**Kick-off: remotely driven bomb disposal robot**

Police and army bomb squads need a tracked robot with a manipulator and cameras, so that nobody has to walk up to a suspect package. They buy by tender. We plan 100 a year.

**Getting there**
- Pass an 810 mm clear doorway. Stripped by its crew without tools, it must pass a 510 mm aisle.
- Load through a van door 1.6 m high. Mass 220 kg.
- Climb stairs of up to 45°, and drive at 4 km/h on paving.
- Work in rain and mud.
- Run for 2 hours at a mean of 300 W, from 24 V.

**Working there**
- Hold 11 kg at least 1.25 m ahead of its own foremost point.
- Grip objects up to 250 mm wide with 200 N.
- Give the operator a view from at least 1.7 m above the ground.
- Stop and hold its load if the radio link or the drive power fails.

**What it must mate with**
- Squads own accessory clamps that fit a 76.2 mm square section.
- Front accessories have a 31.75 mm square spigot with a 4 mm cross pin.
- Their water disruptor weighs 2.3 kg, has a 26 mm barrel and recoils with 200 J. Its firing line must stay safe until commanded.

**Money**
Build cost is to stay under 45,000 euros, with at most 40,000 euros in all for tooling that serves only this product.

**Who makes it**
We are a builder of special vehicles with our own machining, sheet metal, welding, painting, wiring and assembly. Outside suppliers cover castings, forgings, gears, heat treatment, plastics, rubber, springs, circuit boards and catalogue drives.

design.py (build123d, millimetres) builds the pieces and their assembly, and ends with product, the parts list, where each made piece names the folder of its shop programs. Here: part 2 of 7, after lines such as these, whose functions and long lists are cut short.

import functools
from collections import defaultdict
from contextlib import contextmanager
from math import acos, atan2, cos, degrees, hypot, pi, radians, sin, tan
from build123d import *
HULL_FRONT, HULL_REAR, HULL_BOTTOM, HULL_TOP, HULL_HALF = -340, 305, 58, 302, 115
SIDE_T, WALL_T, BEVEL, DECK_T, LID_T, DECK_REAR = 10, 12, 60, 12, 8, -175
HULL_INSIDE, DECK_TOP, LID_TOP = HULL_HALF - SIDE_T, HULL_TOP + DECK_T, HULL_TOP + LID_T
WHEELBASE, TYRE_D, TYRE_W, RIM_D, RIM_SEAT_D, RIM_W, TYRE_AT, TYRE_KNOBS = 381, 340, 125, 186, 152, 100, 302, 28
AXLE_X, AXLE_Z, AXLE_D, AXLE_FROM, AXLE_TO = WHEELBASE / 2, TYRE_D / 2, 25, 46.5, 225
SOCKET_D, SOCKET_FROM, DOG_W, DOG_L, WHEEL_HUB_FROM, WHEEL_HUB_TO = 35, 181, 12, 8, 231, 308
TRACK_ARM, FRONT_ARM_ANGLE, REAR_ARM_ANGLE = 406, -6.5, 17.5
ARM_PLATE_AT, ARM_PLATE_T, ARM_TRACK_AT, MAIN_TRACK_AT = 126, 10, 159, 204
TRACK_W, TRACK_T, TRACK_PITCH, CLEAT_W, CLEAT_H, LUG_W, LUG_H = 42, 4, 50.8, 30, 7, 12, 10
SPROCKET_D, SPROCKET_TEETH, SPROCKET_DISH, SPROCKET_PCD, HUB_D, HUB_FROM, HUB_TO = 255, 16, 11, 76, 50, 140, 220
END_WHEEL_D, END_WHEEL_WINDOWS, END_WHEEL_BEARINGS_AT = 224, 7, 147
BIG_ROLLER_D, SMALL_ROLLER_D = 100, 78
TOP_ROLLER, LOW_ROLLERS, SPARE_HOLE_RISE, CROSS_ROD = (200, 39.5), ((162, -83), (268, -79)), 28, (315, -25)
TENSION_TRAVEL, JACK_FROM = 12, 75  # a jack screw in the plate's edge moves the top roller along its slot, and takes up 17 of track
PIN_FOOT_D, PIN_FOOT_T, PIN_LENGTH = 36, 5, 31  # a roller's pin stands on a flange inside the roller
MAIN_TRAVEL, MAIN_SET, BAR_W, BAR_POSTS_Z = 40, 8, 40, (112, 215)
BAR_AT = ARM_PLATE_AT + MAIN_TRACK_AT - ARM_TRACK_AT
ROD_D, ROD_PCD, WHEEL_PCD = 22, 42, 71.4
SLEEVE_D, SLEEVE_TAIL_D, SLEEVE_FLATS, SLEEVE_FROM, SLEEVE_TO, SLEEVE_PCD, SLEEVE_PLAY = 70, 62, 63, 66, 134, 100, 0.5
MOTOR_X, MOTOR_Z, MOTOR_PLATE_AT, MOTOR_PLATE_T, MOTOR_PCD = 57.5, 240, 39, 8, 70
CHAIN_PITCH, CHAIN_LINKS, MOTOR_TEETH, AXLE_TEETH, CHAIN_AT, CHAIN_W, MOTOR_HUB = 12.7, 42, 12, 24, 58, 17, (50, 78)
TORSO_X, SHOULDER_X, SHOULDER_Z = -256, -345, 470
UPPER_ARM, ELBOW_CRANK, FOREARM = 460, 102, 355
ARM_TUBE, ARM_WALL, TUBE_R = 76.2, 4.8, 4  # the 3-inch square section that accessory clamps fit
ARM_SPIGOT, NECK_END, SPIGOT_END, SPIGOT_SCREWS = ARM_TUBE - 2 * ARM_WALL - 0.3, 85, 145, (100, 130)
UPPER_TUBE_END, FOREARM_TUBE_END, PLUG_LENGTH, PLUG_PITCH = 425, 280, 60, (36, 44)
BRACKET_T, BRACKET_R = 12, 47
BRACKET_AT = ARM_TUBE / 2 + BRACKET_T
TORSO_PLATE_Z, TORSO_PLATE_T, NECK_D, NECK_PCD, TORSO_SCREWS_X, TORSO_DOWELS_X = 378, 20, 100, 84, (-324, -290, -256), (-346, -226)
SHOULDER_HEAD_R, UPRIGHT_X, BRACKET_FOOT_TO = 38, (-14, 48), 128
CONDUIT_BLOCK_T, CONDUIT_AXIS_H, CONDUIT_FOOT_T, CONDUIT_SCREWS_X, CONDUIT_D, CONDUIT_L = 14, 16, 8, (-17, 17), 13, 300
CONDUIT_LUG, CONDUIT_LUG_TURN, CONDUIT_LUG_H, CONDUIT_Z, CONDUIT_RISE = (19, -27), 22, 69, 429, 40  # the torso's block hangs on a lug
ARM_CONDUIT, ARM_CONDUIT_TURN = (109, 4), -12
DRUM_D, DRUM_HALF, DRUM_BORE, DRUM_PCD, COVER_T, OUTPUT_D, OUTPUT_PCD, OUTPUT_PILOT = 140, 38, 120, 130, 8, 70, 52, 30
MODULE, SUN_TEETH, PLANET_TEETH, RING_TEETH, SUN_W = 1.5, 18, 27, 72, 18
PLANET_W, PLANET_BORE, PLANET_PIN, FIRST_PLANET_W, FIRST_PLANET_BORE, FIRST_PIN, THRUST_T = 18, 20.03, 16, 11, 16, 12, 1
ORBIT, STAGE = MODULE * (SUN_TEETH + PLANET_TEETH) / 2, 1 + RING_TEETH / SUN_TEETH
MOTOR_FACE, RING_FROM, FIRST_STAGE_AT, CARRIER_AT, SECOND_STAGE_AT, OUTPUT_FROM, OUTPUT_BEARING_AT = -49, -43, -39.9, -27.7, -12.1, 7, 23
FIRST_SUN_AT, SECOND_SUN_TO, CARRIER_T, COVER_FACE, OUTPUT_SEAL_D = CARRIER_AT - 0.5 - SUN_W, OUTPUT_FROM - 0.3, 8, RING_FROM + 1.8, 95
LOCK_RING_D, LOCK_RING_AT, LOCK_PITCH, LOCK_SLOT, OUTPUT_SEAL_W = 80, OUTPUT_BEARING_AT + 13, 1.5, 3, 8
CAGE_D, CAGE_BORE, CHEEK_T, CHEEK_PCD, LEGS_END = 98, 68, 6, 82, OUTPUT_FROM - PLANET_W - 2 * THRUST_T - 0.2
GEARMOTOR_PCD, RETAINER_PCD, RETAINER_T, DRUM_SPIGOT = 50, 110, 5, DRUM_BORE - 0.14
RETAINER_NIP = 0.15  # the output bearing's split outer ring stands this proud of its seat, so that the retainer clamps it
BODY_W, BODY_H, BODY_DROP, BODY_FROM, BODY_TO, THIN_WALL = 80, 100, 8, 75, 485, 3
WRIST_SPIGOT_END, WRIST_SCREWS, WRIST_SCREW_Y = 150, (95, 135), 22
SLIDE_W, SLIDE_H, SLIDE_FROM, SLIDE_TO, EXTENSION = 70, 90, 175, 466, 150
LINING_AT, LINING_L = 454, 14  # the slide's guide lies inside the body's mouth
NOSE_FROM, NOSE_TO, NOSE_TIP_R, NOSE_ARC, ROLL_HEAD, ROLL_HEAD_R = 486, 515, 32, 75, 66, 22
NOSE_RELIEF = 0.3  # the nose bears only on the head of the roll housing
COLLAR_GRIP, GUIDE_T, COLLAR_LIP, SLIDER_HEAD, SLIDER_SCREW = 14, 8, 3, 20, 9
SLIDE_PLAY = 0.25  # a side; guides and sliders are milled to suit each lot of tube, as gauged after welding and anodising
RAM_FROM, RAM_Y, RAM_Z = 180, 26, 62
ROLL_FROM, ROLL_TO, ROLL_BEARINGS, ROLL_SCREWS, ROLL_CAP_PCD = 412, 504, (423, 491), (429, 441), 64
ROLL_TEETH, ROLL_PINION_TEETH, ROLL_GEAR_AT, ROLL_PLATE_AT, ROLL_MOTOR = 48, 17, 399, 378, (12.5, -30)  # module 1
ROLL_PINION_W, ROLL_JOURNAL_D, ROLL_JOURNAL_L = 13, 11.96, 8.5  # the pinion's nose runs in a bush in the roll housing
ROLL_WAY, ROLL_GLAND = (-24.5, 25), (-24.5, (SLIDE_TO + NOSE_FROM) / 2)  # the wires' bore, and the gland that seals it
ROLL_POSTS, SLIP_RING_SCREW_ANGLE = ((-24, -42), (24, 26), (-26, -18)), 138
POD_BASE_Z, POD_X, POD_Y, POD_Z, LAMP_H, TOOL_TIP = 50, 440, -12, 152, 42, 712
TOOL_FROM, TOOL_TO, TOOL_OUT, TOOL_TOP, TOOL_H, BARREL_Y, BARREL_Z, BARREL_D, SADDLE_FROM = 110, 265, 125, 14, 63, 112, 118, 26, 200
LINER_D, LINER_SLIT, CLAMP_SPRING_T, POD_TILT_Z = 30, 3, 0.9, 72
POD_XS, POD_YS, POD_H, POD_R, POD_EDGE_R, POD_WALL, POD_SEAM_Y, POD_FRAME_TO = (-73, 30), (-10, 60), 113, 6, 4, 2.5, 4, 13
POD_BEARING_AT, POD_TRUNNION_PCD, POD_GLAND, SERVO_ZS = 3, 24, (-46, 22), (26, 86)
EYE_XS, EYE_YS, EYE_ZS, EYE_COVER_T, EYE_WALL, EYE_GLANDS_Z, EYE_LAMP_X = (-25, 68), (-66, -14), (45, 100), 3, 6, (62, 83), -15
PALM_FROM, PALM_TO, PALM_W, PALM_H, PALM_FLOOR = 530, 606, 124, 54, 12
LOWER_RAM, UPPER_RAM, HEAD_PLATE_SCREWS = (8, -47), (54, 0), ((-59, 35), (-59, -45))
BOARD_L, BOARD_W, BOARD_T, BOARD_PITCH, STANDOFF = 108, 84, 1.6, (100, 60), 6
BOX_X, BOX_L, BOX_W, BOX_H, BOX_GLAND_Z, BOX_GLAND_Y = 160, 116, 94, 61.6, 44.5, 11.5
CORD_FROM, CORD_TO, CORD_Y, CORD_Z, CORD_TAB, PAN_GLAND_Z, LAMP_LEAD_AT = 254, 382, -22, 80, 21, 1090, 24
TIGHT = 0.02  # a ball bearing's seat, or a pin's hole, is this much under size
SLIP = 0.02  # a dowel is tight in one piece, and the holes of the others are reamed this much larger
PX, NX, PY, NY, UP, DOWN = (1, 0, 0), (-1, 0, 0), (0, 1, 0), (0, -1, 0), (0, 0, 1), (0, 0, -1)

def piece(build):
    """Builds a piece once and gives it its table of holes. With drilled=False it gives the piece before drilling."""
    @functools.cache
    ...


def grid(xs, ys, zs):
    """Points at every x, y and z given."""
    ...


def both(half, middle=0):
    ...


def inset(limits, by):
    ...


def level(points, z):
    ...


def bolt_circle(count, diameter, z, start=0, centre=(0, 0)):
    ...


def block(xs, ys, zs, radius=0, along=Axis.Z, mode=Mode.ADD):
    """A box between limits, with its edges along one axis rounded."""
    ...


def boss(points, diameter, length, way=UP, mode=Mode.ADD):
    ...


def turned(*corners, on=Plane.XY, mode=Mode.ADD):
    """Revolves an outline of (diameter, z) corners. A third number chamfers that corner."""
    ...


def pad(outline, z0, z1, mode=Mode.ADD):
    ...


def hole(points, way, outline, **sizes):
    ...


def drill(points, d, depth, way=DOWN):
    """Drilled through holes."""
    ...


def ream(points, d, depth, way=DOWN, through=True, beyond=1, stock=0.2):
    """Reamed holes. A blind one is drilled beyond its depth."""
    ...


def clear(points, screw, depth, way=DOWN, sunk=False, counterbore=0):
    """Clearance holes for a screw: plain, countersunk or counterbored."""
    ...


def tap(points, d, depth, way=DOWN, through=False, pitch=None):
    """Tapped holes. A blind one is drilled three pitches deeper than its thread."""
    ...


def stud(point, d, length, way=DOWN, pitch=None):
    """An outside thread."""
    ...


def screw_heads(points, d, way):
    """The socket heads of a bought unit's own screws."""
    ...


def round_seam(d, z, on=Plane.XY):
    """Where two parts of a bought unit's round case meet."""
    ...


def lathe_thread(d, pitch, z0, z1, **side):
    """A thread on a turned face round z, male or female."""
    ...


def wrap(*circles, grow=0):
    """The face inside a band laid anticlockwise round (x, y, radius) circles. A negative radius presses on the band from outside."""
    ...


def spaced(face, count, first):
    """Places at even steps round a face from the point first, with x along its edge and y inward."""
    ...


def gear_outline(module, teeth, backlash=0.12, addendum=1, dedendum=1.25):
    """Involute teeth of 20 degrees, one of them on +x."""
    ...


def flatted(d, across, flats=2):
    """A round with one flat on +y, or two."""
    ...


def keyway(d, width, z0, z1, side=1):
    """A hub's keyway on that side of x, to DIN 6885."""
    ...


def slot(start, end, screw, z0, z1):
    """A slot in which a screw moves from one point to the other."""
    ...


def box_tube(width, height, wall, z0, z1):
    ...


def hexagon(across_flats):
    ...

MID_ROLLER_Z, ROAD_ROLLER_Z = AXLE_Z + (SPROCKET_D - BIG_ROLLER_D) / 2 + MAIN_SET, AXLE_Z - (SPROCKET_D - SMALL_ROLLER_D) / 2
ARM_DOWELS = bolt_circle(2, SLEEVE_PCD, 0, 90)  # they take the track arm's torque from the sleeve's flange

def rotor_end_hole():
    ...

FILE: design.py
@piece
def make_traction_brake_disc():
    with BuildPart() as disc:
        turned((0, -3), (20, -3), (20, -6), (62, -6), (62, -10), (20, -10), (20, -18), (0, -18))
        pad(rotor_end_hole(), -18, -3, Mode.SUBTRACT)
    return disc.part


def shaft_seat(d):
    """The room in a gearmotor's nose for its output shaft."""
    turned((0, -20.1), (d + 4.2, -20.1), (d + 4.2, -14.9), (d + 0.06, -14.9), (d + 0.06, 10), (0, 10), mode=Mode.SUBTRACT)


@piece
def make_motor_shaft(d, length, key=0, flat=0, key_length=16):
    """A gearmotor's output shaft, with its key, its flat or else a thread."""
    with BuildPart() as shaft:
        turned((0, -20), (d + 4, -20), (d + 4, -15), (d, -15), (d, length, 0.5), (0, length))
        if key:
            block((0, d / 2 + 0.4 * key), both(key / 2), (length - 1 - key_length, length - 1))
        elif flat:
            block(both(d), (d / 2 - 1, d), (length - flat, length), mode=Mode.SUBTRACT)
        else:
            stud((0, 0, 12), d, length - 12, UP)
    return shaft.part


def chain_radius(teeth):
    return CHAIN_PITCH / 2 / sin(pi / teeth)


CHAIN_WHEELS = (0, 0, chain_radius(AXLE_TEETH)), (hypot(AXLE_X - MOTOR_X, MOTOR_Z - AXLE_Z), 0, chain_radius(MOTOR_TEETH))
CHAIN_SLOPE = degrees(atan2(MOTOR_Z - AXLE_Z, AXLE_X - MOTOR_X))


@piece
def make_chain_sprocket(teeth, bore, key, z0, z1):
    radius = chain_radius(teeth)
    with BuildPart() as sprocket:
        with BuildSketch(Plane.XY.offset(CHAIN_AT)):
            Circle(radius + 3)
            with PolarLocations(radius, teeth):
                Circle(4.7, mode=Mode.SUBTRACT)
                Polygon((-1.6, -4.3), (4, -6), (4, 6), (-1.6, 4.3), align=None, mode=Mode.SUBTRACT)
        extrude(amount=3.6, both=True)
        boss([(0, 0, z0)], bore + 16, z1 - z0)
        boss([(0, 0, z0)], bore, z1 - z0, mode=Mode.SUBTRACT)
        keyway(bore, key, z0, z1)
        if teeth == MOTOR_TEETH:
            tap([(0, bore / 2 + 8, z1 - 4)], 5, 9, NY, through=True)
        else:
            keyway(bore, key, z0, z1, -1)
    return sprocket.part


@piece
def make_drive_chain():
    with BuildPart() as chain:
        for z0, z1 in ((-CHAIN_W / 2, -4), (4, CHAIN_W / 2)):
            pad(wrap(*CHAIN_WHEELS, grow=5.5) - wrap(*CHAIN_WHEELS, grow=-5.5), z0, z1)
        rollers = spaced(wrap(*CHAIN_WHEELS), CHAIN_LINKS, (-CHAIN_WHEELS[0][2], 0))
        boss([place.position - Vector(0, 0, 4) for place in rollers], 8.5, 8)
    return chain.part


# ---------------------------------------------------------------- Track arms, tracks and wheels

@piece
def make_track_arm_plate():
    top = ARM_PLATE_T / 2
    with BuildPart() as plate:
        pad(wrap((0, 0, 104), (*LOW_ROLLERS[1], 18), (TRACK_ARM, 0, 42)), -top, top)
        boss([(0, 0, -top)], SLEEVE_D, ARM_PLATE_T, mode=Mode.SUBTRACT)
        ream([(TRACK_ARM, 0, top)], 20.02, ARM_PLATE_T)
        clear(bolt_circle(6, SLEEVE_PCD, top), 8, ARM_PLATE_T)
        ream(level(ARM_DOWELS, top), 8 + SLIP, ARM_PLATE_T)
        taut, slack = grid(TOP_ROLLER[0], both(TENSION_TRAVEL / 2, TOP_ROLLER[1]), 0)
        slot(slack, taut, 8, -top, top)
        tap([(TOP_ROLLER[0], JACK_FROM, 0)], 6, JACK_FROM - slack[1] - 3, NY, through=True)
        tap([(x, y + rise, top) for x, y in LOW_ROLLERS for rise in (0, SPARE_HOLE_RISE)], 8, ARM_PLATE_T, through=True)
        tap(bolt_circle(4, ROD_PCD, top, 45, CROSS_ROD), 5, ARM_PLATE_T, through=True)
    return plate.part


@piece
def make_rod_flange():
    with BuildPart() as flange:
        turned((ROD_D + 0.2, 0), (56, 0), (56, 6), (ROD_D + 0.2, 6))
        clear(bolt_circle(4, ROD_PCD, 6, 45), 5, 6)
    return flange.part


@piece
def make_sprocket_hub():
    web = TRACK_W / 2 - SPROCKET_DISH
    z0, z1 = ARM_TRACK_AT + web, MAIN_TRACK_AT - web
    with BuildPart() as hub:
        turned((SOCKET_D, HUB_FROM, 0.5), (HUB_D - 0.05, HUB_FROM, 1), (HUB_D - 0.05, z0), (89, z0, 0.5), (89, z1, 0.5),
               (HUB_D - 0.05, z1), (HUB_D - 0.05, HUB_TO, 1), (SOCKET_D, HUB_TO))
        keyway(SOCKET_D, 10, HUB_FROM, HUB_TO)
        tap(bolt_circle(8, SPROCKET_PCD, z1), 6, z1 - z0, through=True)
    return hub.part


def sprocket_dish(split, web):
    """A dished wheel from the face where sprocket and flange meet; z = 0 is the middle of the track."""
    turned((HUB_D, split), (SPROCKET_D, split), (SPROCKET_D, TRACK_W / 2, 1), (SPROCKET_D - 14, TRACK_W / 2), (SPROCKET_D - 26, TRACK_W / 2 - SPROCKET_DISH),
           *([(SPROCKET_D - 40, web)] if split < 0 else []), (HUB_D, web, 0.8))
    boss(bolt_circle(8, 152, split), 48, web - split, mode=Mode.SUBTRACT)
    clear(bolt_circle(4, SPROCKET_PCD, split), 6, web - split, UP)


@piece
def make_track_sprocket():
    with BuildPart() as sprocket:  # its pockets take the track's drive lugs
        sprocket_dish(-LUG_W / 2 - 1, 1)
        with BuildSketch():
            with PolarLocations(SPROCKET_D / 2, SPROCKET_TEETH):
                RectangleRounded(2 * (LUG_H + 2), 24, 5.5)
        extrude(amount=LUG_W / 2 + 1, both=True, mode=Mode.SUBTRACT)
    return sprocket.part


@piece
def make_sprocket_flange():
    with BuildPart() as flange:
        sprocket_dish(LUG_W / 2 + 1, TRACK_W / 2 - SPROCKET_DISH)
    return flange.part


@piece
def make_end_wheel():
    face, groove, seat = TRACK_W / 2 + 1, LUG_W / 2 + 1, END_WHEEL_BEARINGS_AT - ARM_TRACK_AT
    with BuildPart() as wheel:
        turned((36, -face + 1), (END_WHEEL_D, -face + 1, 1), (END_WHEEL_D, -groove), (140, -groove), (140, groove), (END_WHEEL_D, groove),
               (END_WHEEL_D, face + 3, 1.5), (END_WHEEL_D - 20, face + 3), (END_WHEEL_D - 26, face - 2), (42 - TIGHT, face - 2, 0.5), (42 - TIGHT, seat), (36, seat))
        boss(bolt_circle(END_WHEEL_WINDOWS, 92, -face), 32, 2 * face, mode=Mode.SUBTRACT)  # lightens the hub
        with BuildSketch() as windows:
            with PolarLocations(85, END_WHEEL_WINDOWS):
                Trapezoid(32, 27, 82, rotation=90)
            fillet(windows.vertices(), 4.2)
        for side in (-1, 1):
            extrude(Pos(0, 0, side * groove) * windows.sketch, 20, dir=(0, 0, side), mode=Mode.SUBTRACT)
    return wheel.part


@piece
def make_end_wheel_stub():
    length = END_WHEEL_BEARINGS_AT + 23.5 - ARM_PLATE_AT
    with BuildPart() as stub:
        turned((0, -6), (44, -6, 1.5), (44, 0), (20, 0), (20, length, 0.8), (0, length))
        tap([(0, 0, length)], 8, 17)
    return stub.part


@piece
def make_end_wheel_cap():
    with BuildPart() as cap:
        turned((36, -8), (42.07, -8, 0.5), (42.07, 0), (54, 0), (54, 10, 2.5), (0, 10), (0, 3), (36, 3))
    return cap.part


@piece
def make_roller(d, groove):
    face = TRACK_W / 2
    with BuildPart() as roller:
        turned((20, PIN_FOOT_T - face, 0.5), (PIN_FOOT_D + 2, PIN_FOOT_T - face), (PIN_FOOT_D + 2, -face), (d, -face, 1), (d, -groove / 2), (d - 26, -groove / 2),
               (d - 26, groove / 2), (d, groove / 2), (d, face, 1), (28, face, 0.5), (28, 28.5 - face), (20, 28.5 - face))
    return roller.part


@piece
def make_plug(d, head, height):
    with BuildPart() as plug:
        turned((d - 4, -4), (d, -4), (d, 0), (head, 0), (0.9 * head, 0.5 * height), (0.5 * head, height), (0, height), (0, 0), (d - 4, 0))
    return plug.part


@piece
def make_roller_pin():
    with BuildPart() as pin:
        turned((8.5, 0), (PIN_FOOT_D, 0, 0.3), (PIN_FOOT_D, PIN_FOOT_T, 0.3), (15.95, PIN_FOOT_T), (15.95, PIN_LENGTH, 0.5), (8.5, PIN_LENGTH))
    return pin.part


@piece
def make_roller_bar():
    top, lowest = ARM_PLATE_T, MID_ROLLER_Z - MAIN_SET
    with BuildPart() as bar:
        pad(wrap((0, ROAD_ROLLER_Z, BAR_W / 2), (0, lowest + MAIN_TRAVEL - 5, BAR_W / 2)), 0, top)
        slot((0, lowest), (0, lowest + MAIN_TRAVEL), 8, 0, top)
        clear(grid(0, BAR_POSTS_Z, top), 8, top, sunk=True)
        tap([(0, ROAD_ROLLER_Z, top)], 8, top, through=True)
    return bar.part


@piece
def make_roller_post():
    length = BAR_AT - HULL_HALF
    with BuildPart() as post:
        turned((0, 0), (24, 0, 0.5), (24, length, 0.5), (0, length))
        tap([(0, 0, 0)], 8, 18, UP)
        tap([(0, 0, length)], 8, 18)
    return post.part


ARM_TRACK_WHEELS = ((0, 0, SPROCKET_D / 2), *[(x, y, SMALL_ROLLER_D / 2) for x, y in LOW_ROLLERS],
                    (TRACK_ARM, 0, END_WHEEL_D / 2), (*TOP_ROLLER, -BIG_ROLLER_D / 2 - TRACK_T))
MAIN_TRACK_WHEELS = ((0, 0, SPROCKET_D / 2), (WHEELBASE, 0, SPROCKET_D / 2), (AXLE_X, MID_ROLLER_Z - AXLE_Z, BIG_ROLLER_D / 2))


@piece
def make_track(wheels, first_lug):
    cord = wrap(*wheels, grow=TRACK_T / 2)
    places = spaced(cord, round(cord.outer_wire().length / TRACK_PITCH), Vector((SPROCKET_D + TRACK_T) / 2, 0).rotate(Axis.Z, first_lug))
    with BuildPart() as track:
        pad(wrap(*wheels, grow=TRACK_T) - wrap(*wheels), *both(TRACK_W / 2))
        with BuildSketch():
            with Locations(*places):
                Polygon((-10, 0.3), (10, 0.3), (6, TRACK_T / 2 + LUG_H), (-6, TRACK_T / 2 + LUG_H), align=None)
        extrude(amount=LUG_W / 2, both=True)
        with BuildSketch():
            with Locations(*places):
                Polygon((-10, -TRACK_T / 2 - CLEAT_H), (10, -TRACK_T / 2 - CLEAT_H), (12, 0), (-12, 0), align=None)
        extrude(amount=CLEAT_W / 2, both=True)
    return track.part


@piece
def make_wheel_hub():
    z0, z1, disc = WHEEL_HUB_FROM, WHEEL_HUB_TO, TYRE_AT - 2
    with BuildPart() as hub:
        turned((AXLE_D, z0, 1), (44, z0, 1), (44, disc - 12), (89, disc - 12, 1), (89, disc, 0.5), (44, disc), (44, z1, 1), (AXLE_D, z1))
        keyway(AXLE_D, 8, z0, z1)
        tap(bolt_circle(4, WHEEL_PCD, disc, 45), 8, 12, through=True)  # four bolts on 2 13/16 inches, as on 6-inch rims
    return hub.part


@piece
def make_rim():
    half = RIM_W / 2
    side = [(RIM_SEAT_D, half - 9), (RIM_D - 8, half - 7), (RIM_D, half - 2), (RIM_D - 2, half), (RIM_D - 12, half - 4), (RIM_SEAT_D - 2, half - 6),
            (RIM_SEAT_D - 6, half - 12), (RIM_SEAT_D - 8, 12), (RIM_SEAT_D - 26, 2), (44.2, 2)]
    with BuildPart() as rim:
        turned(*side, *[(d, -z) for d, z in reversed(side)])
        boss([(0, 64, 4)], 9, 26, (0, -0.4, 1))
        clear(bolt_circle(4, WHEEL_PCD, 2, 45), 8, 4)
        drill(bolt_circle(4, 104, 2, 20), 7, 4)
    return rim.part


@piece
def make_tyre():
    tread, half, bead = TYRE_D / 2, TYRE_W / 2, RIM_W / 2 - 7
    with BuildPart() as tyre:
        with BuildSketch(Plane.XZ):
            with BuildLine():
                Polyline((RIM_D / 2, bead - 6), (0.49 * RIM_SEAT_D, bead - 12), (0.49 * RIM_SEAT_D, bead - 2), (RIM_D / 2 - 4, bead))
                ThreePointArc((RIM_D / 2 - 4, bead), (124, half - 1), (tread - 17, half - 11))
                ThreePointArc((tread - 17, half - 11), (tread - 10.3, 26), (tread - 8, 0))
                ThreePointArc((RIM_D / 2, bead - 6), (124, half - 7), (tread - 22, half - 15))
                ThreePointArc((tread - 22, half - 15), (tread - 16, 24), (tread - 14, 0))
                mirror(about=Plane.XZ)
            make_face()
        revolve(axis=Axis.Z)
        # Rows of knobs: place across the tread, drop below it, lean, length across, and stagger
        rows = [(0, 0.2, 0, 20, 0), (23, 2.2, 10, 19, 0.5), (44, 6.5, 19, 20, 0), (57, 21, 60, 20, 0.5)]
        knobs = [Rot(0, 0, 360 * (k + stagger) / TYRE_KNOBS) * Pos(tread - drop, 0, side * across) * Rot(0, -side * lean, 0)
                 * Solid.make_box(11 if lean < 45 else 7, 17, length, Plane((-11 if lean < 45 else -4, -8.5, -length / 2)))
                 for across, drop, lean, length, stagger in rows for side in ((-1, 1) if across else (1,)) for k in range(TYRE_KNOBS)]
        add(knobs)
    return tyre.part


@piece
def make_wheel_release():
    with BuildPart() as release:
        turned((0, 0), (42, 0), (42, 4, 1), (22, 4), (22, 24, 1), (0, 24))
        boss([(0, 0, 0)], 10, WHEEL_HUB_TO - SOCKET_FROM - 5, DOWN)
        stud((0, 0, SOCKET_FROM + 5 - WHEEL_HUB_TO), 10, 22)
        block((-12, 14), both(7), (22, 42), 5, Axis.Y)
        block((8, 50), both(5), (33, 38))
        boss([(0, -9, 33)], 7, 18, PY)
    return release.part


@piece
def make_wheel_release_grip():
    with BuildPart() as grip:
        block((28, 62), both(9.5), (30, 41), 4, Axis.X)
        block((28, 50), both(5), (33, 38), mode=Mode.SUBTRACT)
    return grip.part


# ---------------------------------------------------------------- Gear drums of torso, shoulder, elbow and wrist
# z is the joint's axis, toward its output.

COVER_SCREWS, RETAINER_SCREWS = bolt_circle(12, DRUM_PCD, 0), bolt_circle(12, RETAINER_PCD, 0, 15)
MOTOR_COVER_SCREWS, RING_DOWELS = COVER_SCREWS[1:10], COVER_SCREWS[10:] + COVER_SCREWS[:1]  # the motor lies over the dowels
TORSO_DRUM_TOP = DRUM_HALF - DECK_T
CHEEK_SCREWS, CHEEK_DOWELS = bolt_circle(3, CHEEK_PCD, 0, 48), bolt_circle(3, CHEEK_PCD, 0, 72)


@piece
def make_joint_housing(wrist):
    height, middle, neck, end = (BODY_H, BODY_DROP, BODY_FROM, WRIST_SPIGOT_END) if wrist else (ARM_TUBE, 0, NECK_END, SPIGOT_END)
    spigot_h, spigot_w = (BODY_H - 2 * THIN_WALL - 0.3, BODY_W - 2 * THIN_WALL - 1.2) if wrist else (ARM_SPIGOT, ARM_SPIGOT)
    land = BODY_W / 2 - THIN_WALL
    with BuildPart() as housing:
        with BuildSketch() as outline:
            Circle(DRUM_D / 2)
            with Locations((neck / 2, middle)):
                Rectangle(neck, height)
            fillet(outline.vertices().filter_by(lambda v: 1 < v.X < neck - 1), 12)
            Circle(DRUM_BORE / 2, mode=Mode.SUBTRACT)
        extrude(amount=DRUM_HALF, both=True)
        block((neck, end), both(spigot_h / 2, middle), both(spigot_w / 2))
        if wrist:  # a land backs the tube's wall where the tool mount is screwed on
            block((TOOL_FROM, end), (-TOOL_TOP, TOOL_H - TOOL_TOP), (0, land))
        tap(level(COVER_SCREWS, DRUM_HALF), 5, 14)
        tap(level(MOTOR_COVER_SCREWS, -DRUM_HALF), 5, 16, UP)
        ream(level(RING_DOWELS, -DRUM_HALF), 5, 11.5, UP, through=False)
        for side in (-1, 1):
            tap(grid(WRIST_SCREWS if wrist else SPIGOT_SCREWS, middle + side * spigot_h / 2, both(WRIST_SCREW_Y)), 6, 16, (0, -side, 0))
            if not wrist:  # dowels take the link's bending moment
                ream(grid(SPIGOT_SCREWS, side * spigot_h / 2, 0), 8, 15.5, (0, -side, 0), through=False)
        if wrist:
            tap([(x, -z, land) for x, _, z in TOOL_SCREWS], 8, 16)
    return housing.part


@piece
def make_torso_housing():
    with BuildPart() as housing:  # hangs under the deck
        turned((DRUM_BORE, -DRUM_HALF, 0.5), (DRUM_D, -DRUM_HALF), (DRUM_D, TORSO_DRUM_TOP), (DRUM_BORE, TORSO_DRUM_TOP, 0.5))
        tap(level(COVER_SCREWS, TORSO_DRUM_TOP), 5, 14)
        tap(level(MOTOR_COVER_SCREWS, -DRUM_HALF), 5, 16, UP)
        ream(level(RING_DOWELS, -DRUM_HALF), 5, 11.5, UP, through=False)
    return housing.part


@piece
def make_output_cover():
    top, face, seat = DRUM_HALF + COVER_T, OUTPUT_BEARING_AT + RETAINER_NIP, OUTPUT_BEARING_AT + 13
    with BuildPart() as cover:
        turned((100, face, 0.5), (DRUM_SPIGOT, face, 0.8), (DRUM_SPIGOT, DRUM_HALF), (DRUM_D - 1, DRUM_HALF),
               (DRUM_D - 1, top), (OUTPUT_SEAL_D, top, 0.5), (OUTPUT_SEAL_D, top - OUTPUT_SEAL_W), (92, top - OUTPUT_SEAL_W), (92, seat), (100, seat))
        clear(level(COVER_SCREWS, top), 5, COVER_T)
        tap(level(RETAINER_SCREWS, face), 4, 10, UP)
    return cover.part


@piece
def make_bearing_retainer():
    with BuildPart() as retainer:
        turned((92, 0), (119, 0), (119, RETAINER_T), (92, RETAINER_T))
        clear(level(RETAINER_SCREWS, RETAINER_T), 4, RETAINER_T)
    return retainer.part


@piece
def make_output_carrier():
    groove = LOCK_RING_AT - 0.5  # the relief of the lock ring's thread
    with BuildPart() as carrier:
        turned((20, OUTPUT_FROM), (CAGE_BORE, OUTPUT_FROM), (CAGE_BORE, LEGS_END), (CAGE_D, LEGS_END, 0.5), (CAGE_D, OUTPUT_FROM + 10, 0.5),
               (88, OUTPUT_FROM + 10), (88, OUTPUT_BEARING_AT - 2, 0.5), (78, OUTPUT_BEARING_AT - 2), (78, OUTPUT_BEARING_AT),
               (OUTPUT_D, OUTPUT_BEARING_AT), (OUTPUT_D, groove), (67, groove), (67, groove + 2.65), (OUTPUT_D, groove + 2.65), (OUTPUT_D, BRACKET_AT, 1),
               (OUTPUT_PILOT - 0.05, BRACKET_AT), (OUTPUT_PILOT - 0.05, BRACKET_AT + 6, 0.8), (20, BRACKET_AT + 6))
        lathe_thread(OUTPUT_D, LOCK_PITCH, groove + 2.65, BRACKET_AT, male=True)
        boss(bolt_circle(3, 2 * ORBIT, LEGS_END), MODULE * (PLANET_TEETH + 4), OUTPUT_FROM - LEGS_END, mode=Mode.SUBTRACT)
        ream(bolt_circle(3, 2 * ORBIT, OUTPUT_FROM), PLANET_PIN - TIGHT, 10, UP, through=False)
        tap(level(CHEEK_SCREWS, LEGS_END), 5, 12, UP)
        ream(level(CHEEK_DOWELS, LEGS_END), 8, 20 - CHEEK_T, UP, through=False)
        tap(bolt_circle(6, OUTPUT_PCD, BRACKET_AT, 30), 8, 16)
        ream(bolt_circle(3, OUTPUT_PCD, BRACKET_AT), 8, 10, through=False)
    return carrier.part


@piece
def make_bearing_lock_ring():
    """Clamps the output bearing's inner ring against the carrier's shoulder with 42 kN, at 400 N m. The lip seal runs on it."""
    top = BRACKET_AT - 0.6
    with BuildPart() as ring:
        turned((OUTPUT_D, LOCK_RING_AT), (LOCK_RING_D, LOCK_RING_AT, 1), (LOCK_RING_D, top, 1), (OUTPUT_D, top))
        lathe_thread(OUTPUT_D, LOCK_PITCH, LOCK_RING_AT, top, female=True)
        with BuildSketch(Plane.XY.offset(top)):
            with PolarLocations((OUTPUT_D + LOCK_RING_D) / 4, 4, 45):
                Rectangle(10, 10)
        extrude(amount=-LOCK_SLOT, mode=Mode.SUBTRACT)
    return ring.part


@piece
def make_carrier_cheek():
    with BuildPart() as cheek:
        turned((36, 0), (CAGE_D, 0, 0.5), (CAGE_D, CHEEK_T, 0.5), (36, CHEEK_T))
        ream(bolt_circle(3, 2 * ORBIT, 0), PLANET_PIN + SLIP, CHEEK_T, UP)
        ream(CHEEK_DOWELS, 8 + SLIP, CHEEK_T, UP)
        clear(CHEEK_SCREWS, 5, CHEEK_T, UP, sunk=True)
    return cheek.part


@piece
def make_wear_plate():
    with BuildPart() as plate:  # the first planets run on it; the motor cover holds its rim against the ring gear
        turned((33, 0), (113.5, 0), (113.5, THRUST_T), (33, THRUST_T))
    return plate.part


@piece
def make_first_carrier():
    with BuildPart() as carrier:  # splined to the second sun by that gear's own teeth
        turned((0, 0), (88, 0, 0.5), (88, CARRIER_T, 0.5), (0, CARRIER_T))
        pad(sun_spline(), 0, CARRIER_T, Mode.SUBTRACT)
        ream(bolt_circle(3, 2 * ORBIT, CARRIER_T), FIRST_PIN - TIGHT, CARRIER_T)
    return carrier.part


def sun_spline():
    return gear_outline(MODULE, SUN_TEETH, 0.04, 1.1, 0.6)


def ring_teeth():
    return gear_outline(MODULE, RING_TEETH, -0.12, 1.25, 0.85)


@piece
def make_ring_gear():
    with BuildPart() as ring:  # its teeth serve both stages
        turned((0, COVER_FACE + THRUST_T), (114, COVER_FACE + THRUST_T), (114, RING_FROM, 0.5), (DRUM_D - 1, RING_FROM), (DRUM_D - 1, -DRUM_HALF),
               (DRUM_SPIGOT, -DRUM_HALF), (DRUM_SPIGOT, OUTPUT_FROM, 0.8), (0, OUTPUT_FROM))
        pad(ring_teeth(), RING_FROM, OUTPUT_FROM, Mode.SUBTRACT)
        clear(level(MOTOR_COVER_SCREWS, RING_FROM), 5, -DRUM_HALF - RING_FROM, UP)
        ream(level(RING_DOWELS, RING_FROM), 5 + SLIP, -DRUM_HALF - RING_FROM, UP)
    return ring.part


@piece
def make_planet_gear(width, bore):
    with BuildPart() as planet:
        pad(gear_outline(MODULE, PLANET_TEETH), 0, width)
        boss([(0, 0, 0)], bore, width, mode=Mode.SUBTRACT)
    return planet.part


@piece
def make_first_sun_gear():
    with BuildPart() as sun:
        pad(gear_outline(MODULE, SUN_TEETH), 0, SUN_W)
        boss([(0, 0, 0)], 12, SUN_W, mode=Mode.SUBTRACT)
        keyway(12, 4, 0, SUN_W)
    return sun.part


@piece
def make_second_sun_gear():
    with BuildPart() as sun:  # turns on a pilot in the output carrier
        pad(gear_outline(MODULE, SUN_TEETH), CARRIER_AT, SECOND_SUN_TO)
        turned((0, 0), (15.95, 0), (15.95, OUTPUT_FROM + 16, 0.8), (0, OUTPUT_FROM + 16))
    return sun.part


@piece
def make_motor_cover():
    with BuildPart() as cover:
        turned((32, MOTOR_FACE, 0.5), (DRUM_D - 1, MOTOR_FACE), (DRUM_D - 1, RING_FROM), (113.95, RING_FROM), (113.95, COVER_FACE, 0.5), (32, COVER_FACE))
        clear(level(MOTOR_COVER_SCREWS, RING_FROM), 5, RING_FROM - MOTOR_FACE)
        clear(bolt_circle(4, GEARMOTOR_PCD, COVER_FACE, 45), 5, COVER_FACE - MOTOR_FACE, sunk=True)
    return cover.part


@piece
def make_joint_gearmotor(can_d, can_length):
    """A right-angle gearmotor whose motor lies along the link; without a length, a straight one."""
    with BuildPart() as motor:
        if can_length:
            block(both(36), (-48, 36), (-30, 0), 10)
            block((0, 36), (-48, -6), (-46, 0), 10)
            turned((0, -51), (44, -51), (44, -46), (52, -46), (52, 0), (0, 0))
            can = Plane((34, -30, -30), z_dir=PX)
            turned((0, 0), (can_d, 0, 2), (can_d, can_length, 4), (0, can_length), on=can)
            for station in (14, can_length - 20):
                round_seam(can_d, station, can)
            screw_heads(bolt_circle(4, 32, -51, 45), 6, DOWN)
            screw_heads([(-27, -39, -30), *grid(both(27), 27, -30)], 8, DOWN)
        else:
            turned((0, -125), (can_d - 10, -125, 3), (can_d - 10, -55), (can_d, -55), (can_d, 0), (0, 0))
        boss([(0, 0, 0)], 31.95, 2.3)
        shaft_seat(12)
        tap(bolt_circle(4, GEARMOTOR_PCD, 0, 45), 5, 10)
    return motor.part


@piece
def make_output_cap():
    with BuildPart() as cap:
        turned((20, 0), (74, 0), (74, 14, 1.5), (20, 14))
        clear(bolt_circle(6, OUTPUT_PCD, 14, 30), 8, 14, counterbore=4)
    return cap.part


# ---------------------------------------------------------------- Torso, upper arm and forearm

NECK_FROM = DECK_TOP - DRUM_HALF + BRACKET_AT
SHOULDER_SCREWS = grid(TORSO_SCREWS_X, -BRACKET_AT, TORSO_PLATE_Z + TORSO_PLATE_T / 2)
# Each conduit block's seat on its host: z out of the face, y toward the conduit
CONDUIT_LUG_PLACE = Pos(*CONDUIT_LUG) * Rot(0, 0, CONDUIT_LUG_TURN)
CONDUIT_SEATS = {"Torso plate": CONDUIT_LUG_PLACE * Pos(0, 0, CONDUIT_Z - TORSO_PLATE_Z) * Rot(90, 0, 0) * Rot(0, 0, 90 - CONDUIT_RISE),
                 "Upper arm tube": Pos(*ARM_CONDUIT, ARM_TUBE / 2) * Rot(0, 0, 180 + ARM_CONDUIT_TURN)}
INITIATOR_FROM, INITIATOR_TO, INITIATOR_CLAMPS, ARM_REST_X = 158, 360, (215, 305), 185

@piece
def make_torso_neck():
    height = TORSO_PLATE_Z - NECK_FROM
    with BuildPart() as neck:
        turned((OUTPUT_PILOT, 0, 0.8), (NECK_D - 1, 0, 1), (NECK_D - 1, height, 0.5), (68, height), (68, 22), (OUTPUT_PILOT, 22))
        clear(bolt_circle(6, OUTPUT_PCD, 0, 30), 8, 22, UP)
        ream(bolt_circle(3, OUTPUT_PCD, 0), 8 + SLIP, 22, UP)
        tap(bolt_circle(8, NECK_PCD, height, 22.5), 6, 17)
    return neck.part


def conduit_block_holes(host, wall):
    seat = Plane(CONDUIT_SEATS[host])
    tap([tuple(seat.from_local_coords(p)) for p in grid(CONDUIT_SCREWS_X, 0, 0)], 4, wall, tuple(-seat.z_dir), through=True)


@piece
def make_conduit_block():
    ys = both(CONDUIT_BLOCK_T / 2)
    with BuildPart() as holder:
        block(both(22), ys, (0, CONDUIT_FOOT_T), 4)
        block(both(12), ys, (0, CONDUIT_AXIS_H + 12), 1.5)
        tap([(0, ys[1], CONDUIT_AXIS_H)], 16, CONDUIT_BLOCK_T, NY, through=True, pitch=1.5)
        clear(grid(CONDUIT_SCREWS_X, 0, CONDUIT_FOOT_T), 4, CONDUIT_FOOT_T)
    return holder.part


@piece
def make_torso_plate():
    with BuildPart() as plate:
        block((SHOULDER_X + UPRIGHT_X[0] - TORSO_X, NECK_D / 2), both(BRACKET_AT), (0, TORSO_PLATE_T), 5)
        with BuildSketch():
            with Locations(CONDUIT_LUG_PLACE * Pos(0, 5)):
                RectangleRounded(32, 10, 1.5)
        extrude(amount=CONDUIT_LUG_H)
        clear(bolt_circle(8, NECK_PCD, TORSO_PLATE_T, 22.5), 6, TORSO_PLATE_T, counterbore=8)
        tap([(x - TORSO_X, y, z - TORSO_PLATE_Z) for x, y, z in SHOULDER_SCREWS], 10, 25, PY)
        ream([(x - TORSO_X, -BRACKET_AT, TORSO_PLATE_T / 2) for x in TORSO_DOWELS_X], 8, 10, PY, through=False, beyond=0)
        conduit_block_holes("Torso plate", 10)
        clip_holes("Torso plate")
    return plate.part


def output_holes(x, y):
    """A bracket's seat on an output carrier."""
    boss([(x, y, 0)], OUTPUT_PILOT, BRACKET_T, mode=Mode.SUBTRACT)
    clear(bolt_circle(6, OUTPUT_PCD, BRACKET_T, 30, (x, y)), 8, BRACKET_T)
    ream(bolt_circle(3, OUTPUT_PCD, BRACKET_T, 0, (x, y)), 8 + SLIP, BRACKET_T)


def plug_screws(tube_end, z):
    return grid(both(PLUG_PITCH[0] / 2, tube_end - PLUG_LENGTH / 2), both(PLUG_PITCH[1] / 2), z)


def plug_dowels(tube_end, z):
    return grid(both(20, tube_end - PLUG_LENGTH / 2), 0, z)


def plug_holes(tube_end, z, depth):
    """The way of the screws and dowels that fasten a bracket to a tube's plug."""
    clear(plug_screws(tube_end, z), 8, depth)
    ream(plug_dowels(tube_end, z), 8 + SLIP, depth)


@piece
def make_shoulder_bracket():
    """The shoulder's peak bends the upright with 100 MPa, and the raised arm on a side slope of 20 degrees with 160."""
    foot, (front, rear) = TORSO_PLATE_Z - SHOULDER_Z, UPRIGHT_X
    instep = foot + TORSO_PLATE_T + 4
    lean = atan2(instep, rear) + acos(SHOULDER_HEAD_R / hypot(instep, rear))
    tangent = SHOULDER_HEAD_R * cos(lean), SHOULDER_HEAD_R * sin(lean)
    with BuildPart() as bracket:
        with BuildSketch() as outline:
            Polygon((front, 0), (front, foot), (BRACKET_FOOT_TO, foot), (BRACKET_FOOT_TO, instep), (rear, instep), tangent, align=None)
            Circle(SHOULDER_HEAD_R)
            fillet(outline.vertices().filter_by(lambda v: foot < v.Y < -20 and v.X < BRACKET_FOOT_TO), 12)
            fillet(outline.vertices().filter_by(lambda v: v.Y < foot + 1 or v.X > BRACKET_FOOT_TO - 1), 4)
        extrude(amount=BRACKET_T)
        output_holes(0, 0)
        clear([(x - SHOULDER_X, z - SHOULDER_Z, BRACKET_T) for x, _, z in SHOULDER_SCREWS], 10, BRACKET_T)
        ream([(x - SHOULDER_X, foot + TORSO_PLATE_T / 2, BRACKET_T) for x in TORSO_DOWELS_X], 8 + SLIP, BRACKET_T)
    return bracket.part


@piece
def make_elbow_bracket():
    start = UPPER_TUBE_END - PLUG_LENGTH + 6
    with BuildPart() as bracket:
        pad(wrap((UPPER_ARM, ELBOW_CRANK, BRACKET_R), (start, 32, 6), (start, -32, 6), (UPPER_ARM - 20, -23, 15)), 0, BRACKET_T)
        output_holes(UPPER_ARM, ELBOW_CRANK)
        plug_holes(UPPER_TUBE_END, BRACKET_T, BRACKET_T)
    return bracket.part


@piece
def make_wrist_bracket():
    start = FOREARM_TUBE_END - PLUG_LENGTH + 6
    with BuildPart() as bracket:
        pad(wrap((FOREARM, 0, BRACKET_R), (start, 36, 6), (start, -36, 6)), 0, BRACKET_T)
        output_holes(FOREARM, 0)
        plug_holes(FOREARM_TUBE_END, BRACKET_T, BRACKET_T)
    return bracket.part


@piece
def make_bracket_spacer():
    with BuildPart() as spacer:
        block((-PLUG_LENGTH, 0), both(ARM_TUBE / 2 - TUBE_R), (0, BRACKET_T), 4)
        plug_holes(0, BRACKET_T, BRACKET_T)
    return spacer.part


@piece
def make_tube_plug():
    with BuildPart() as plug:
        block((-PLUG_LENGTH, 0), both(ARM_SPIGOT / 2), both(ARM_SPIGOT / 2), 2, Axis.X)
        block((-PLUG_LENGTH, -14), both(27), (-27, 4), 8.5, Axis.X, Mode.SUBTRACT)
        tap(plug_screws(0, ARM_SPIGOT / 2), 8, 19)
        ream(plug_dowels(0, ARM_SPIGOT / 2), 8, 16.5, through=False)
    return plug.part


@piece
def make_arm_tube(name, end):
    half = ARM_TUBE / 2
    with BuildPart() as tube:
        block((NECK_END, end), both(half), both(half), TUBE_R, Axis.X)
        block((NECK_END, end), both(half - ARM_WALL), both(half - ARM_WALL), mode=Mode.SUBTRACT)
        for side in (-1, 1):
            clear(grid(SPIGOT_SCREWS, side * half, both(WRIST_SCREW_Y)), 6, ARM_WALL, (0, -side, 0))
            ream(grid(SPIGOT_SCREWS, side * half, 0), 8, ARM_WALL, (0, -side, 0))
        plug_holes(end, half, ARM_WALL)
        if end == UPPER_TUBE_END:
            tap([(ARM_REST_X, half, 0)], 8, ARM_WALL, NY, through=True)
            conduit_block_holes(name, ARM_WALL)
            clip_holes(name, ARM_WALL)
        else:
            tap([(BOX_X + x, y, half) for x, y, _ in BOARD_HOLES], 3, ARM_WALL, through=True)
    return tube.part


@piece
def make_arm_rest():
    with BuildPart() as rest:
        turned((0, 0), (30, 0), (30, 50, 3), (0, 50))
        stud((0, 0, 0), 8, 10)
    return rest.part


INITIATOR_HALF, INITIATOR_FOOT, INITIATOR_TOP, INITIATOR_WALL, INITIATOR_SOCKET = 51, 15, 84, 4, (-14, 40)
INITIATOR_POSTS = grid((178, 198, 218), both(36), INITIATOR_TOP) + grid((248, 268), 36, INITIATOR_TOP)
INITIATOR_SCREWS = grid((INITIATOR_FROM + 5, INITIATOR_TO - 5), both(INITIATOR_HALF - 5), INITIATOR_TOP)
# A board with the outlets' fuses and filters hangs on the studs of the posts
OUTLET_BOARD, OUTLET_BOARD_X, OUTLET_PLUG, POST_BUSH_L = (120, 86), 231, (46, 0), 8


@piece
def make_initiator_case():
    xs, rim = (INITIATOR_FROM, INITIATOR_TO), INITIATOR_TOP - INITIATOR_WALL
    with BuildPart() as case:
        block(xs, both(INITIATOR_HALF), (INITIATOR_FOOT, rim), 5)
        for x, y, _ in grid(INITIATOR_CLAMPS, both(40), 0):
            block(both(10, x), both(11, y), (0, INITIATOR_FOOT))
        block(inset(xs, INITIATOR_WALL), both(INITIATOR_HALF - INITIATOR_WALL), (INITIATOR_FOOT + INITIATOR_WALL, rim), 13, mode=Mode.SUBTRACT)
        tap(level(INITIATOR_SCREWS, rim), 3, 10)
        tap(grid(INITIATOR_CLAMPS, both(44), 0), 5, 10, UP)
        tap([(INITIATOR_FROM, *INITIATOR_SOCKET)], 12, INITIATOR_WALL, PX, through=True, pitch=1.5)
    return case.part


@piece
def make_initiator_lid():
    with BuildPart() as lid:
        block((INITIATOR_FROM, INITIATOR_TO), both(INITIATOR_HALF), (INITIATOR_TOP - INITIATOR_WALL, INITIATOR_TOP), 5)
        clear(INITIATOR_SCREWS, 3, INITIATOR_WALL)
        tap(INITIATOR_POSTS, 8, INITIATOR_WALL, through=True)
    return lid.part


@piece
def make_initiator_socket():
    with BuildPart() as inlet:
        pad(hexagon(15), 0, 4)
        stud((0, 0, 0), 12, 8, DOWN, 1.5)
    return inlet.part


@piece
def make_outlet_board():
    with BuildPart() as board:  # its parts face away from the lid
        block(both(OUTLET_BOARD[0] / 2), both(OUTLET_BOARD[1] / 2), (0, BOARD_T))
        drill([(x - OUTLET_BOARD_X, -y, BOARD_T) for x, y, _ in INITIATOR_POSTS], 4.3, BOARD_T)
    return board.part


@piece
def make_binding_post(stem=0):
    with BuildPart() as post:
        turned((0, 0), (15, 0), (15, 5), (9, 5), (9, 8), (14, 8), (12, 22, 1), (0, 22))
        stud((0, 0, 0), 8, POST_BUSH_L)
        if stem:
            stud((0, 0, -POST_BUSH_L), 4, stem)
    return post.part


@piece
def make_accessory_clamp_bar():
    with BuildPart() as bar:
        block(both(10), both(53), (0, 6), 4)
        clear(grid(0, both(44), 6), 5, 6)
    return bar.part


# ---------------------------------------------------------------- Telescope
# Tubes, guides and the roll drive are built along z, with x to the left and y up.

TOOL_SCREWS = grid((121, 142), TOOL_OUT, (TOOL_TOP - 9, TOOL_TOP - 42))
SADDLE_SCREWS = grid(both(16, (SADDLE_FROM + TOOL_TO) / 2), BARREL_Y, TOOL_TOP)
CLAMP_SCREWS = grid((SADDLE_FROM + 10, TOOL_TO - 10), both(20, BARREL_Y), BARREL_Z)
POD_SCREWS = grid(ROLL_GLAND[1], (-9, 4), POD_BASE_Z)
NOSE_SCREWS = bolt_circle(4, ROLL_CAP_PCD, ROLL_TO + 4, 45)
POD_TILT, EYE_Y = Plane((0, POD_YS[0], POD_TILT_Z), PX, PY), sum(EYE_YS) / 2
SERVO_SCREWS, EYE_MODULE_SCREWS = grid(both(8), POD_FRAME_TO, (SERVO_ZS[0] - 5, SERVO_ZS[1] + 5)), grid((22, 42), EYE_Y, EYE_ZS[0])
EYE_COVER_SCREWS = grid((EYE_XS[0] + 4.5, EYE_XS[1] - 4.5), EYE_YS[0], (EYE_ZS[0] + 4.5, EYE_ZS[1] - 4.5))


@piece
def make_telescope_body():
    with BuildPart() as body:
        box_tube(BODY_W, BODY_H, THIN_WALL, BODY_FROM, BODY_TO)
        for side in (-1, 1):
            clear(grid(both(WRIST_SCREW_Y), side * BODY_H / 2, WRIST_SCREWS), 6, THIN_WALL, (0, -side, 0))
        clear([(BODY_W / 2, z + BODY_DROP, x) for x, _, z in TOOL_SCREWS], 8, THIN_WALL, NX)
        for points, way in collar_screws(BODY_W, BODY_H, LINING_AT):
            tap(points, 3, THIN_WALL, way, through=True)
        block(both(BODY_W / 2), (BODY_H / 2 - TUBE_R, BODY_H / 2), (SLIDE_TO - 2, BODY_TO), mode=Mode.SUBTRACT)  # lets the roll housing's lug in
        tap([(CORD_Y + CORD_TAB, BODY_H / 2, CORD_FROM - 10)], 3, THIN_WALL, NY, through=True)
    return body.part


def collar_screws(width, height, z):
    return [(grid(side * width / 2, both(height / 2 - 10), z), (-side, 0, 0)) for side in (-1, 1)]


def collar_holes(width, height, end):
    for points, way in collar_screws(width, height, end - COLLAR_GRIP / 2):
        tap(points, 3, THIN_WALL, way, through=True)


def slider_screws(width, height, start=0, depth=0):
    """Two screws by opposite corners, where the slider is deep enough for their threads."""
    return [([(side * (width / 2 - depth), side * (height / 2 - 2 * TUBE_R), start + SLIDER_SCREW)], (-side, 0, 0)) for side in (1, -1)]


def slider_holes(width, height, start):
    for points, way in slider_screws(width, height, start):
        clear(points, 3, THIN_WALL, way, sunk=True)


@piece
def make_telescope_slide():
    with BuildPart() as slide:
        box_tube(SLIDE_W, SLIDE_H, THIN_WALL, SLIDE_FROM, SLIDE_TO)
        slider_holes(SLIDE_W, SLIDE_H, SLIDE_FROM)
        for side in (-1, 1):
            clear(grid(side * SLIDE_W / 2, BODY_DROP - 32, ROLL_SCREWS), 4, THIN_WALL, (-side, 0, 0), sunk=True)
    return slide.part


@piece
def make_collar(width, height, ears=False):
    """Caps a tube's end, at z = 0, and traps the guide ring there."""
    top = GUIDE_T + COLLAR_LIP
    with BuildPart() as collar:
        block(both(width / 2 + 4), both(height / 2 + 4), (-COLLAR_GRIP, top), 8)
        if ears:
            corner = width / 2 - 4
            pad(wrap((-corner, corner, 8), (-corner, -corner, 8), (*LOWER_RAM, 12), (*UPPER_RAM, 17), (corner, corner, 8)), 0, top)
            clear([(*LOWER_RAM, top)], 6, top)
            drill([(*UPPER_RAM, top)], 20.5, top)
        block(both(width / 2 + 0.1), both(height / 2 + 0.1), (-COLLAR_GRIP, GUIDE_T), TUBE_R + 0.1, mode=Mode.SUBTRACT)
        block(both(width / 2 - 4), both(height / 2 - 4), (GUIDE_T, top), TUBE_R + 0.5, mode=Mode.SUBTRACT)
        for points, way in collar_screws(width + 8, height, -COLLAR_GRIP / 2):
            clear(points, 3, 4, way)
    return collar.part


@piece
def make_guide(width, height):
    with BuildPart() as guide:  # the next tube is 10 smaller and runs in it
        block(both(width / 2), both(height / 2), (0, GUIDE_T), TUBE_R)
        block(both(width / 2 - 5 + SLIDE_PLAY), both(height / 2 - 5 + SLIDE_PLAY), (0, GUIDE_T), TUBE_R, mode=Mode.SUBTRACT)
    return guide.part


@piece
def make_telescope_guide():
    width, height = BODY_W - 2 * THIN_WALL - 0.2, BODY_H - 2 * THIN_WALL - 0.2
    with BuildPart() as guide:  # the tips of four screws keep it in the body
        block(both(width / 2), both(height / 2), both(LINING_L / 2), 2)
        block(both(SLIDE_W / 2 + SLIDE_PLAY), both(SLIDE_H / 2 + SLIDE_PLAY), both(LINING_L / 2), TUBE_R, mode=Mode.SUBTRACT)
        for points, way in collar_screws(width, BODY_H, 0):
            drill(points, 3.1, 2, way)
    return guide.part


@piece
def make_slider(width, height):
    inner_w, inner_h = width - 2 * THIN_WALL - 0.2, height - 2 * THIN_WALL - 0.2
    with BuildPart() as slider:  # plugs a tube's tail and runs in the next larger tube
        block(both(width / 2 + 2 - SLIDE_PLAY), both(height / 2 + 2 - SLIDE_PLAY), (-SLIDER_HEAD, 0), 3)
        block(both(inner_w / 2), both(inner_h / 2), (0, 16), 3)
        boss([(0, 0, -SLIDER_HEAD)], max(width - 16, 23), SLIDER_HEAD + 16, mode=Mode.SUBTRACT)
        for points, way in slider_screws(width, height, depth=(width - inner_w) / 2):
            tap(points, 3, 9.2, way)
    return slider.part


@piece
def make_actuator(length, stroke, nose=False):
    """A screw actuator with its motor across the foot. It is held by a screw in the foot, or by a lock nut on its threaded nose."""
    with BuildPart() as actuator:
        block(both(17), both(17), (0, 45), 4)
        turned((0, 45), (24, 45), (24, length, 1), (0, length))
        turned((0, 0), (38, 0, 1), (38, 66, 3), (0, 66), on=Plane((17, 0, 24), z_dir=PX))
        if nose:
            stud((0, 0, length), 20, 19, UP, 1.5)
        else:
            tap([(0, 0, 0)], 6, 14, UP)
        boss([(0, 0, length - 20 - stroke)], 18.1, stroke + 10, mode=Mode.SUBTRACT)
        boss([(0, 0, length - 10)], 12.1, 30, mode=Mode.SUBTRACT)
    return actuator.part


@piece
def make_actuator_rod(length, stroke, reach):
    with BuildPart() as rod:
        boss([(0, 0, length - 20 - stroke)], 18, 10)
        boss([(0, 0, reach)], 12, reach - length + 10 + stroke, DOWN)
        tap([(0, 0, reach)], 6, 17)
    return rod.part


@piece
def make_actuator_bracket():
    base = BODY_H / 2 - BODY_DROP
    with BuildPart() as bracket:
        block((WRIST_SCREWS[0] - 10, RAM_FROM), (10, 38), (base, base + 8))
        block((RAM_FROM - 10, RAM_FROM), (10, 38), (base, RAM_Z + 14))
        clear(grid(WRIST_SCREWS, WRIST_SCREW_Y, base + 8), 6, 8)
        clear([(RAM_FROM, RAM_Y, RAM_Z)], 6, 10, NX)
    return bracket.part


@piece
def make_roll_housing():
    plug_w, plug_h, lug_to = SLIDE_W - 2 * THIN_WALL - 0.2, SLIDE_H - 2 * THIN_WALL - 0.2, NOSE_FROM - NOSE_RELIEF
    with BuildPart() as housing:
        with BuildSketch(Plane.XY.offset(SLIDE_TO)) as lug:  # drawn in, all of it but its top lies inside the body
            low, half, ear = -SLIDE_H / 2 - BODY_DROP, SLIDE_W / 2, SLIDE_W / 2 - RAM_Y
            Polygon((-half, low), (half, low), (half, RAM_Z + ear), (RAM_Y - ear, RAM_Z + ear), (RAM_Y - ear, POD_BASE_Z), (-half, POD_BASE_Z), align=None)
            fillet(lug.vertices().filter_by(lambda v: v.X < 0 or v.Y < 0), TUBE_R)
            fillet(lug.vertices().filter_by(lambda v: v.X > 0 and v.Y > 0), 6.5)
        extrude(amount=lug_to - SLIDE_TO)
        block(both(ROLL_HEAD / 2), both(ROLL_HEAD / 2), (lug_to, ROLL_TO), ROLL_HEAD_R)
        block(both(plug_w / 2), both(plug_h / 2, -BODY_DROP), (ROLL_FROM, SLIDE_TO), 3)
        boss([(0, 0, ROLL_FROM)], 47.5, ROLL_BEARINGS[0] - ROLL_FROM, mode=Mode.SUBTRACT)
        boss([(0, 0, ROLL_BEARINGS[0])], 52, 90, mode=Mode.SUBTRACT)
        way = ROLL_GLAND[1] + 2 - ROLL_FROM
        hole([(*ROLL_WAY, ROLL_FROM)], UP, [(12, 0), (12, way), (0, way + 3.6)], d=12, depth=way, through=False)
        tap([(ROLL_GLAND[0], POD_BASE_Z, ROLL_GLAND[1])], 12, POD_BASE_Z - ROLL_WAY[1] - 5, NY, pitch=1.5)
        clear([(RAM_Y, RAM_Z, lug_to)], 6, lug_to - SLIDE_TO, counterbore=8 - NOSE_RELIEF)
        tap(level(NOSE_SCREWS, ROLL_TO), 4, 10)
        tap(level(ROLL_POSTS, ROLL_FROM), 4, 8, UP)
        ream([(*ROLL_MOTOR, ROLL_FROM)], 14, 8, UP, through=False, stock=0.5)
        tap([(y, z, x) for x, y, z in POD_SCREWS], 6, 10, NY)
        for side in (-1, 1):
            tap(grid(side * plug_w / 2, -32, ROLL_SCREWS), 4, 11, (-side, 0, 0))
    return housing.part


def nose_section(along):
    """From the body's section at 0 to the round tip at 1: station, width, height, drop and corner radius."""
    forward, inward = sin(radians(along * NOSE_ARC)) / sin(radians(NOSE_ARC)), (1 - cos(radians(along * NOSE_ARC))) / (1 - cos(radians(NOSE_ARC)))
    return (NOSE_FROM + (NOSE_TO - NOSE_FROM) * forward, BODY_W + (2 * NOSE_TIP_R - BODY_W) * inward, BODY_H + (2 * NOSE_TIP_R - BODY_H) * inward,
            BODY_DROP * (1 - inward), TUBE_R + (NOSE_TIP_R - 1 - TUBE_R) * forward)


@piece
def make_telescope_nose():
    """Rounds the telescope off, keeps the roll bearings in, and holds their seal."""
    with BuildPart() as nose:
        for station, width, height, drop, corner in (nose_section(k / 8) for k in range(9)):
            with BuildSketch(Plane((0, -drop, station))):
                RectangleRounded(width, height, corner)
        loft()
        block(both(ROLL_HEAD / 2 + 0.2), both(ROLL_HEAD / 2 + 0.2), (NOSE_FROM, ROLL_TO), ROLL_HEAD_R, mode=Mode.SUBTRACT)
        boss([(0, 0, ROLL_TO)], 51.9, ROLL_TO - ROLL_BEARINGS[1] - 7, DOWN)
        boss([(0, 0, NOSE_FROM)], 47.5, NOSE_TO - NOSE_FROM, mode=Mode.SUBTRACT)
        boss([(0, 0, NOSE_TO)], 50, 4, DOWN, Mode.SUBTRACT)
        clear(level(NOSE_SCREWS, NOSE_TO), 4, NOSE_TO - ROLL_TO, counterbore=NOSE_TO - NOSE_SCREWS[0][2])
    return nose.part


PALM_SCREWS = grid(both(27), both(12), 0)


@piece
def make_roll_spindle():
    shoulder, tail = ROLL_BEARINGS[1] + 7, ROLL_GEAR_AT - 11
    with BuildPart() as spindle:  # hollow for the gripper's motor
        turned((12, tail), (20, tail, 1), (20, ROLL_GEAR_AT), (17.6, ROLL_GEAR_AT), (17.6, ROLL_GEAR_AT + 3), (27.95, ROLL_GEAR_AT + 3, 0.5),
               (27.95, ROLL_BEARINGS[0]), (40, ROLL_BEARINGS[0], 0.5), (40, shoulder), (43, shoulder), (43, PALM_FROM - 14), (74, PALM_FROM - 14, 1.5),
               (74, PALM_FROM, 0.5), (39.95, PALM_FROM), (39.95, PALM_FROM + 2.5, 0.5), (33, PALM_FROM + 2.5), (33, ROLL_BEARINGS[0] + 4), (12, ROLL_BEARINGS[0] + 4))
        for side in (-1, 1):
            block(both(15), (side * 12, side * 15), (ROLL_GEAR_AT + 3, ROLL_BEARINGS[0]), mode=Mode.SUBTRACT)
        stud((0, 0, ROLL_GEAR_AT), 20, 10, DOWN, 1.5)
        boss([(0, 0, tail)], 12, 12, mode=Mode.SUBTRACT)
        hole([(0, 0, ROLL_BEARINGS[0] + 4)], DOWN, [(18, 0), (18, 18), (0, 23.4)], d=18, depth=18, through=False)  # room for the lead's slack
        tap(level(PALM_SCREWS, PALM_FROM), 6, 14, through=True)
    return spindle.part


@piece
def make_roll_gear():
    length = ROLL_BEARINGS[0] - ROLL_GEAR_AT
    with BuildPart() as gear:
        pad(gear_outline(1, ROLL_TEETH, 0.1), 0, 12)
        boss([(0, 0, 0)], 43, length)
        pad(flatted(28.1, 24.1), 0, length, Mode.SUBTRACT)
    return gear.part


@piece
def make_roll_pinion():
    with BuildPart() as pinion:
        pad(gear_outline(1, ROLL_PINION_TEETH, 0.1), 0, ROLL_PINION_W)
        turned((0, 0), (ROLL_JOURNAL_D, 0), (ROLL_JOURNAL_D, ROLL_PINION_W + ROLL_JOURNAL_L, 0.5), (0, ROLL_PINION_W + ROLL_JOURNAL_L))
        pad(flatted(8.1, 7.1, 1), 0, ROLL_PINION_W + ROLL_JOURNAL_L, Mode.SUBTRACT)
    return pinion.part


@piece
def make_roll_motor_plate():
    with BuildPart() as plate:  # its top right corner is cut away for the wires
        pad(wrap((25, -43, 6), (25, 27, 6), (0, 20, 6), (-25, -8, 6), (-25, -43, 6)), 0, 6)
        ream([(0, 0, 6)], 22, 6)
        ream([(*ROLL_MOTOR, 6)], 18, 6)
        tap(bolt_circle(1, 39, 3, SLIP_RING_SCREW_ANGLE), 3, 9, tuple(Vector(NX).rotate(Axis.Z, SLIP_RING_SCREW_ANGLE)), through=True)
        clear(bolt_circle(4, 28, 6, 45, ROLL_MOTOR), 3, 6)
        clear(level(ROLL_POSTS, 6), 4, 6)
    return plate.part
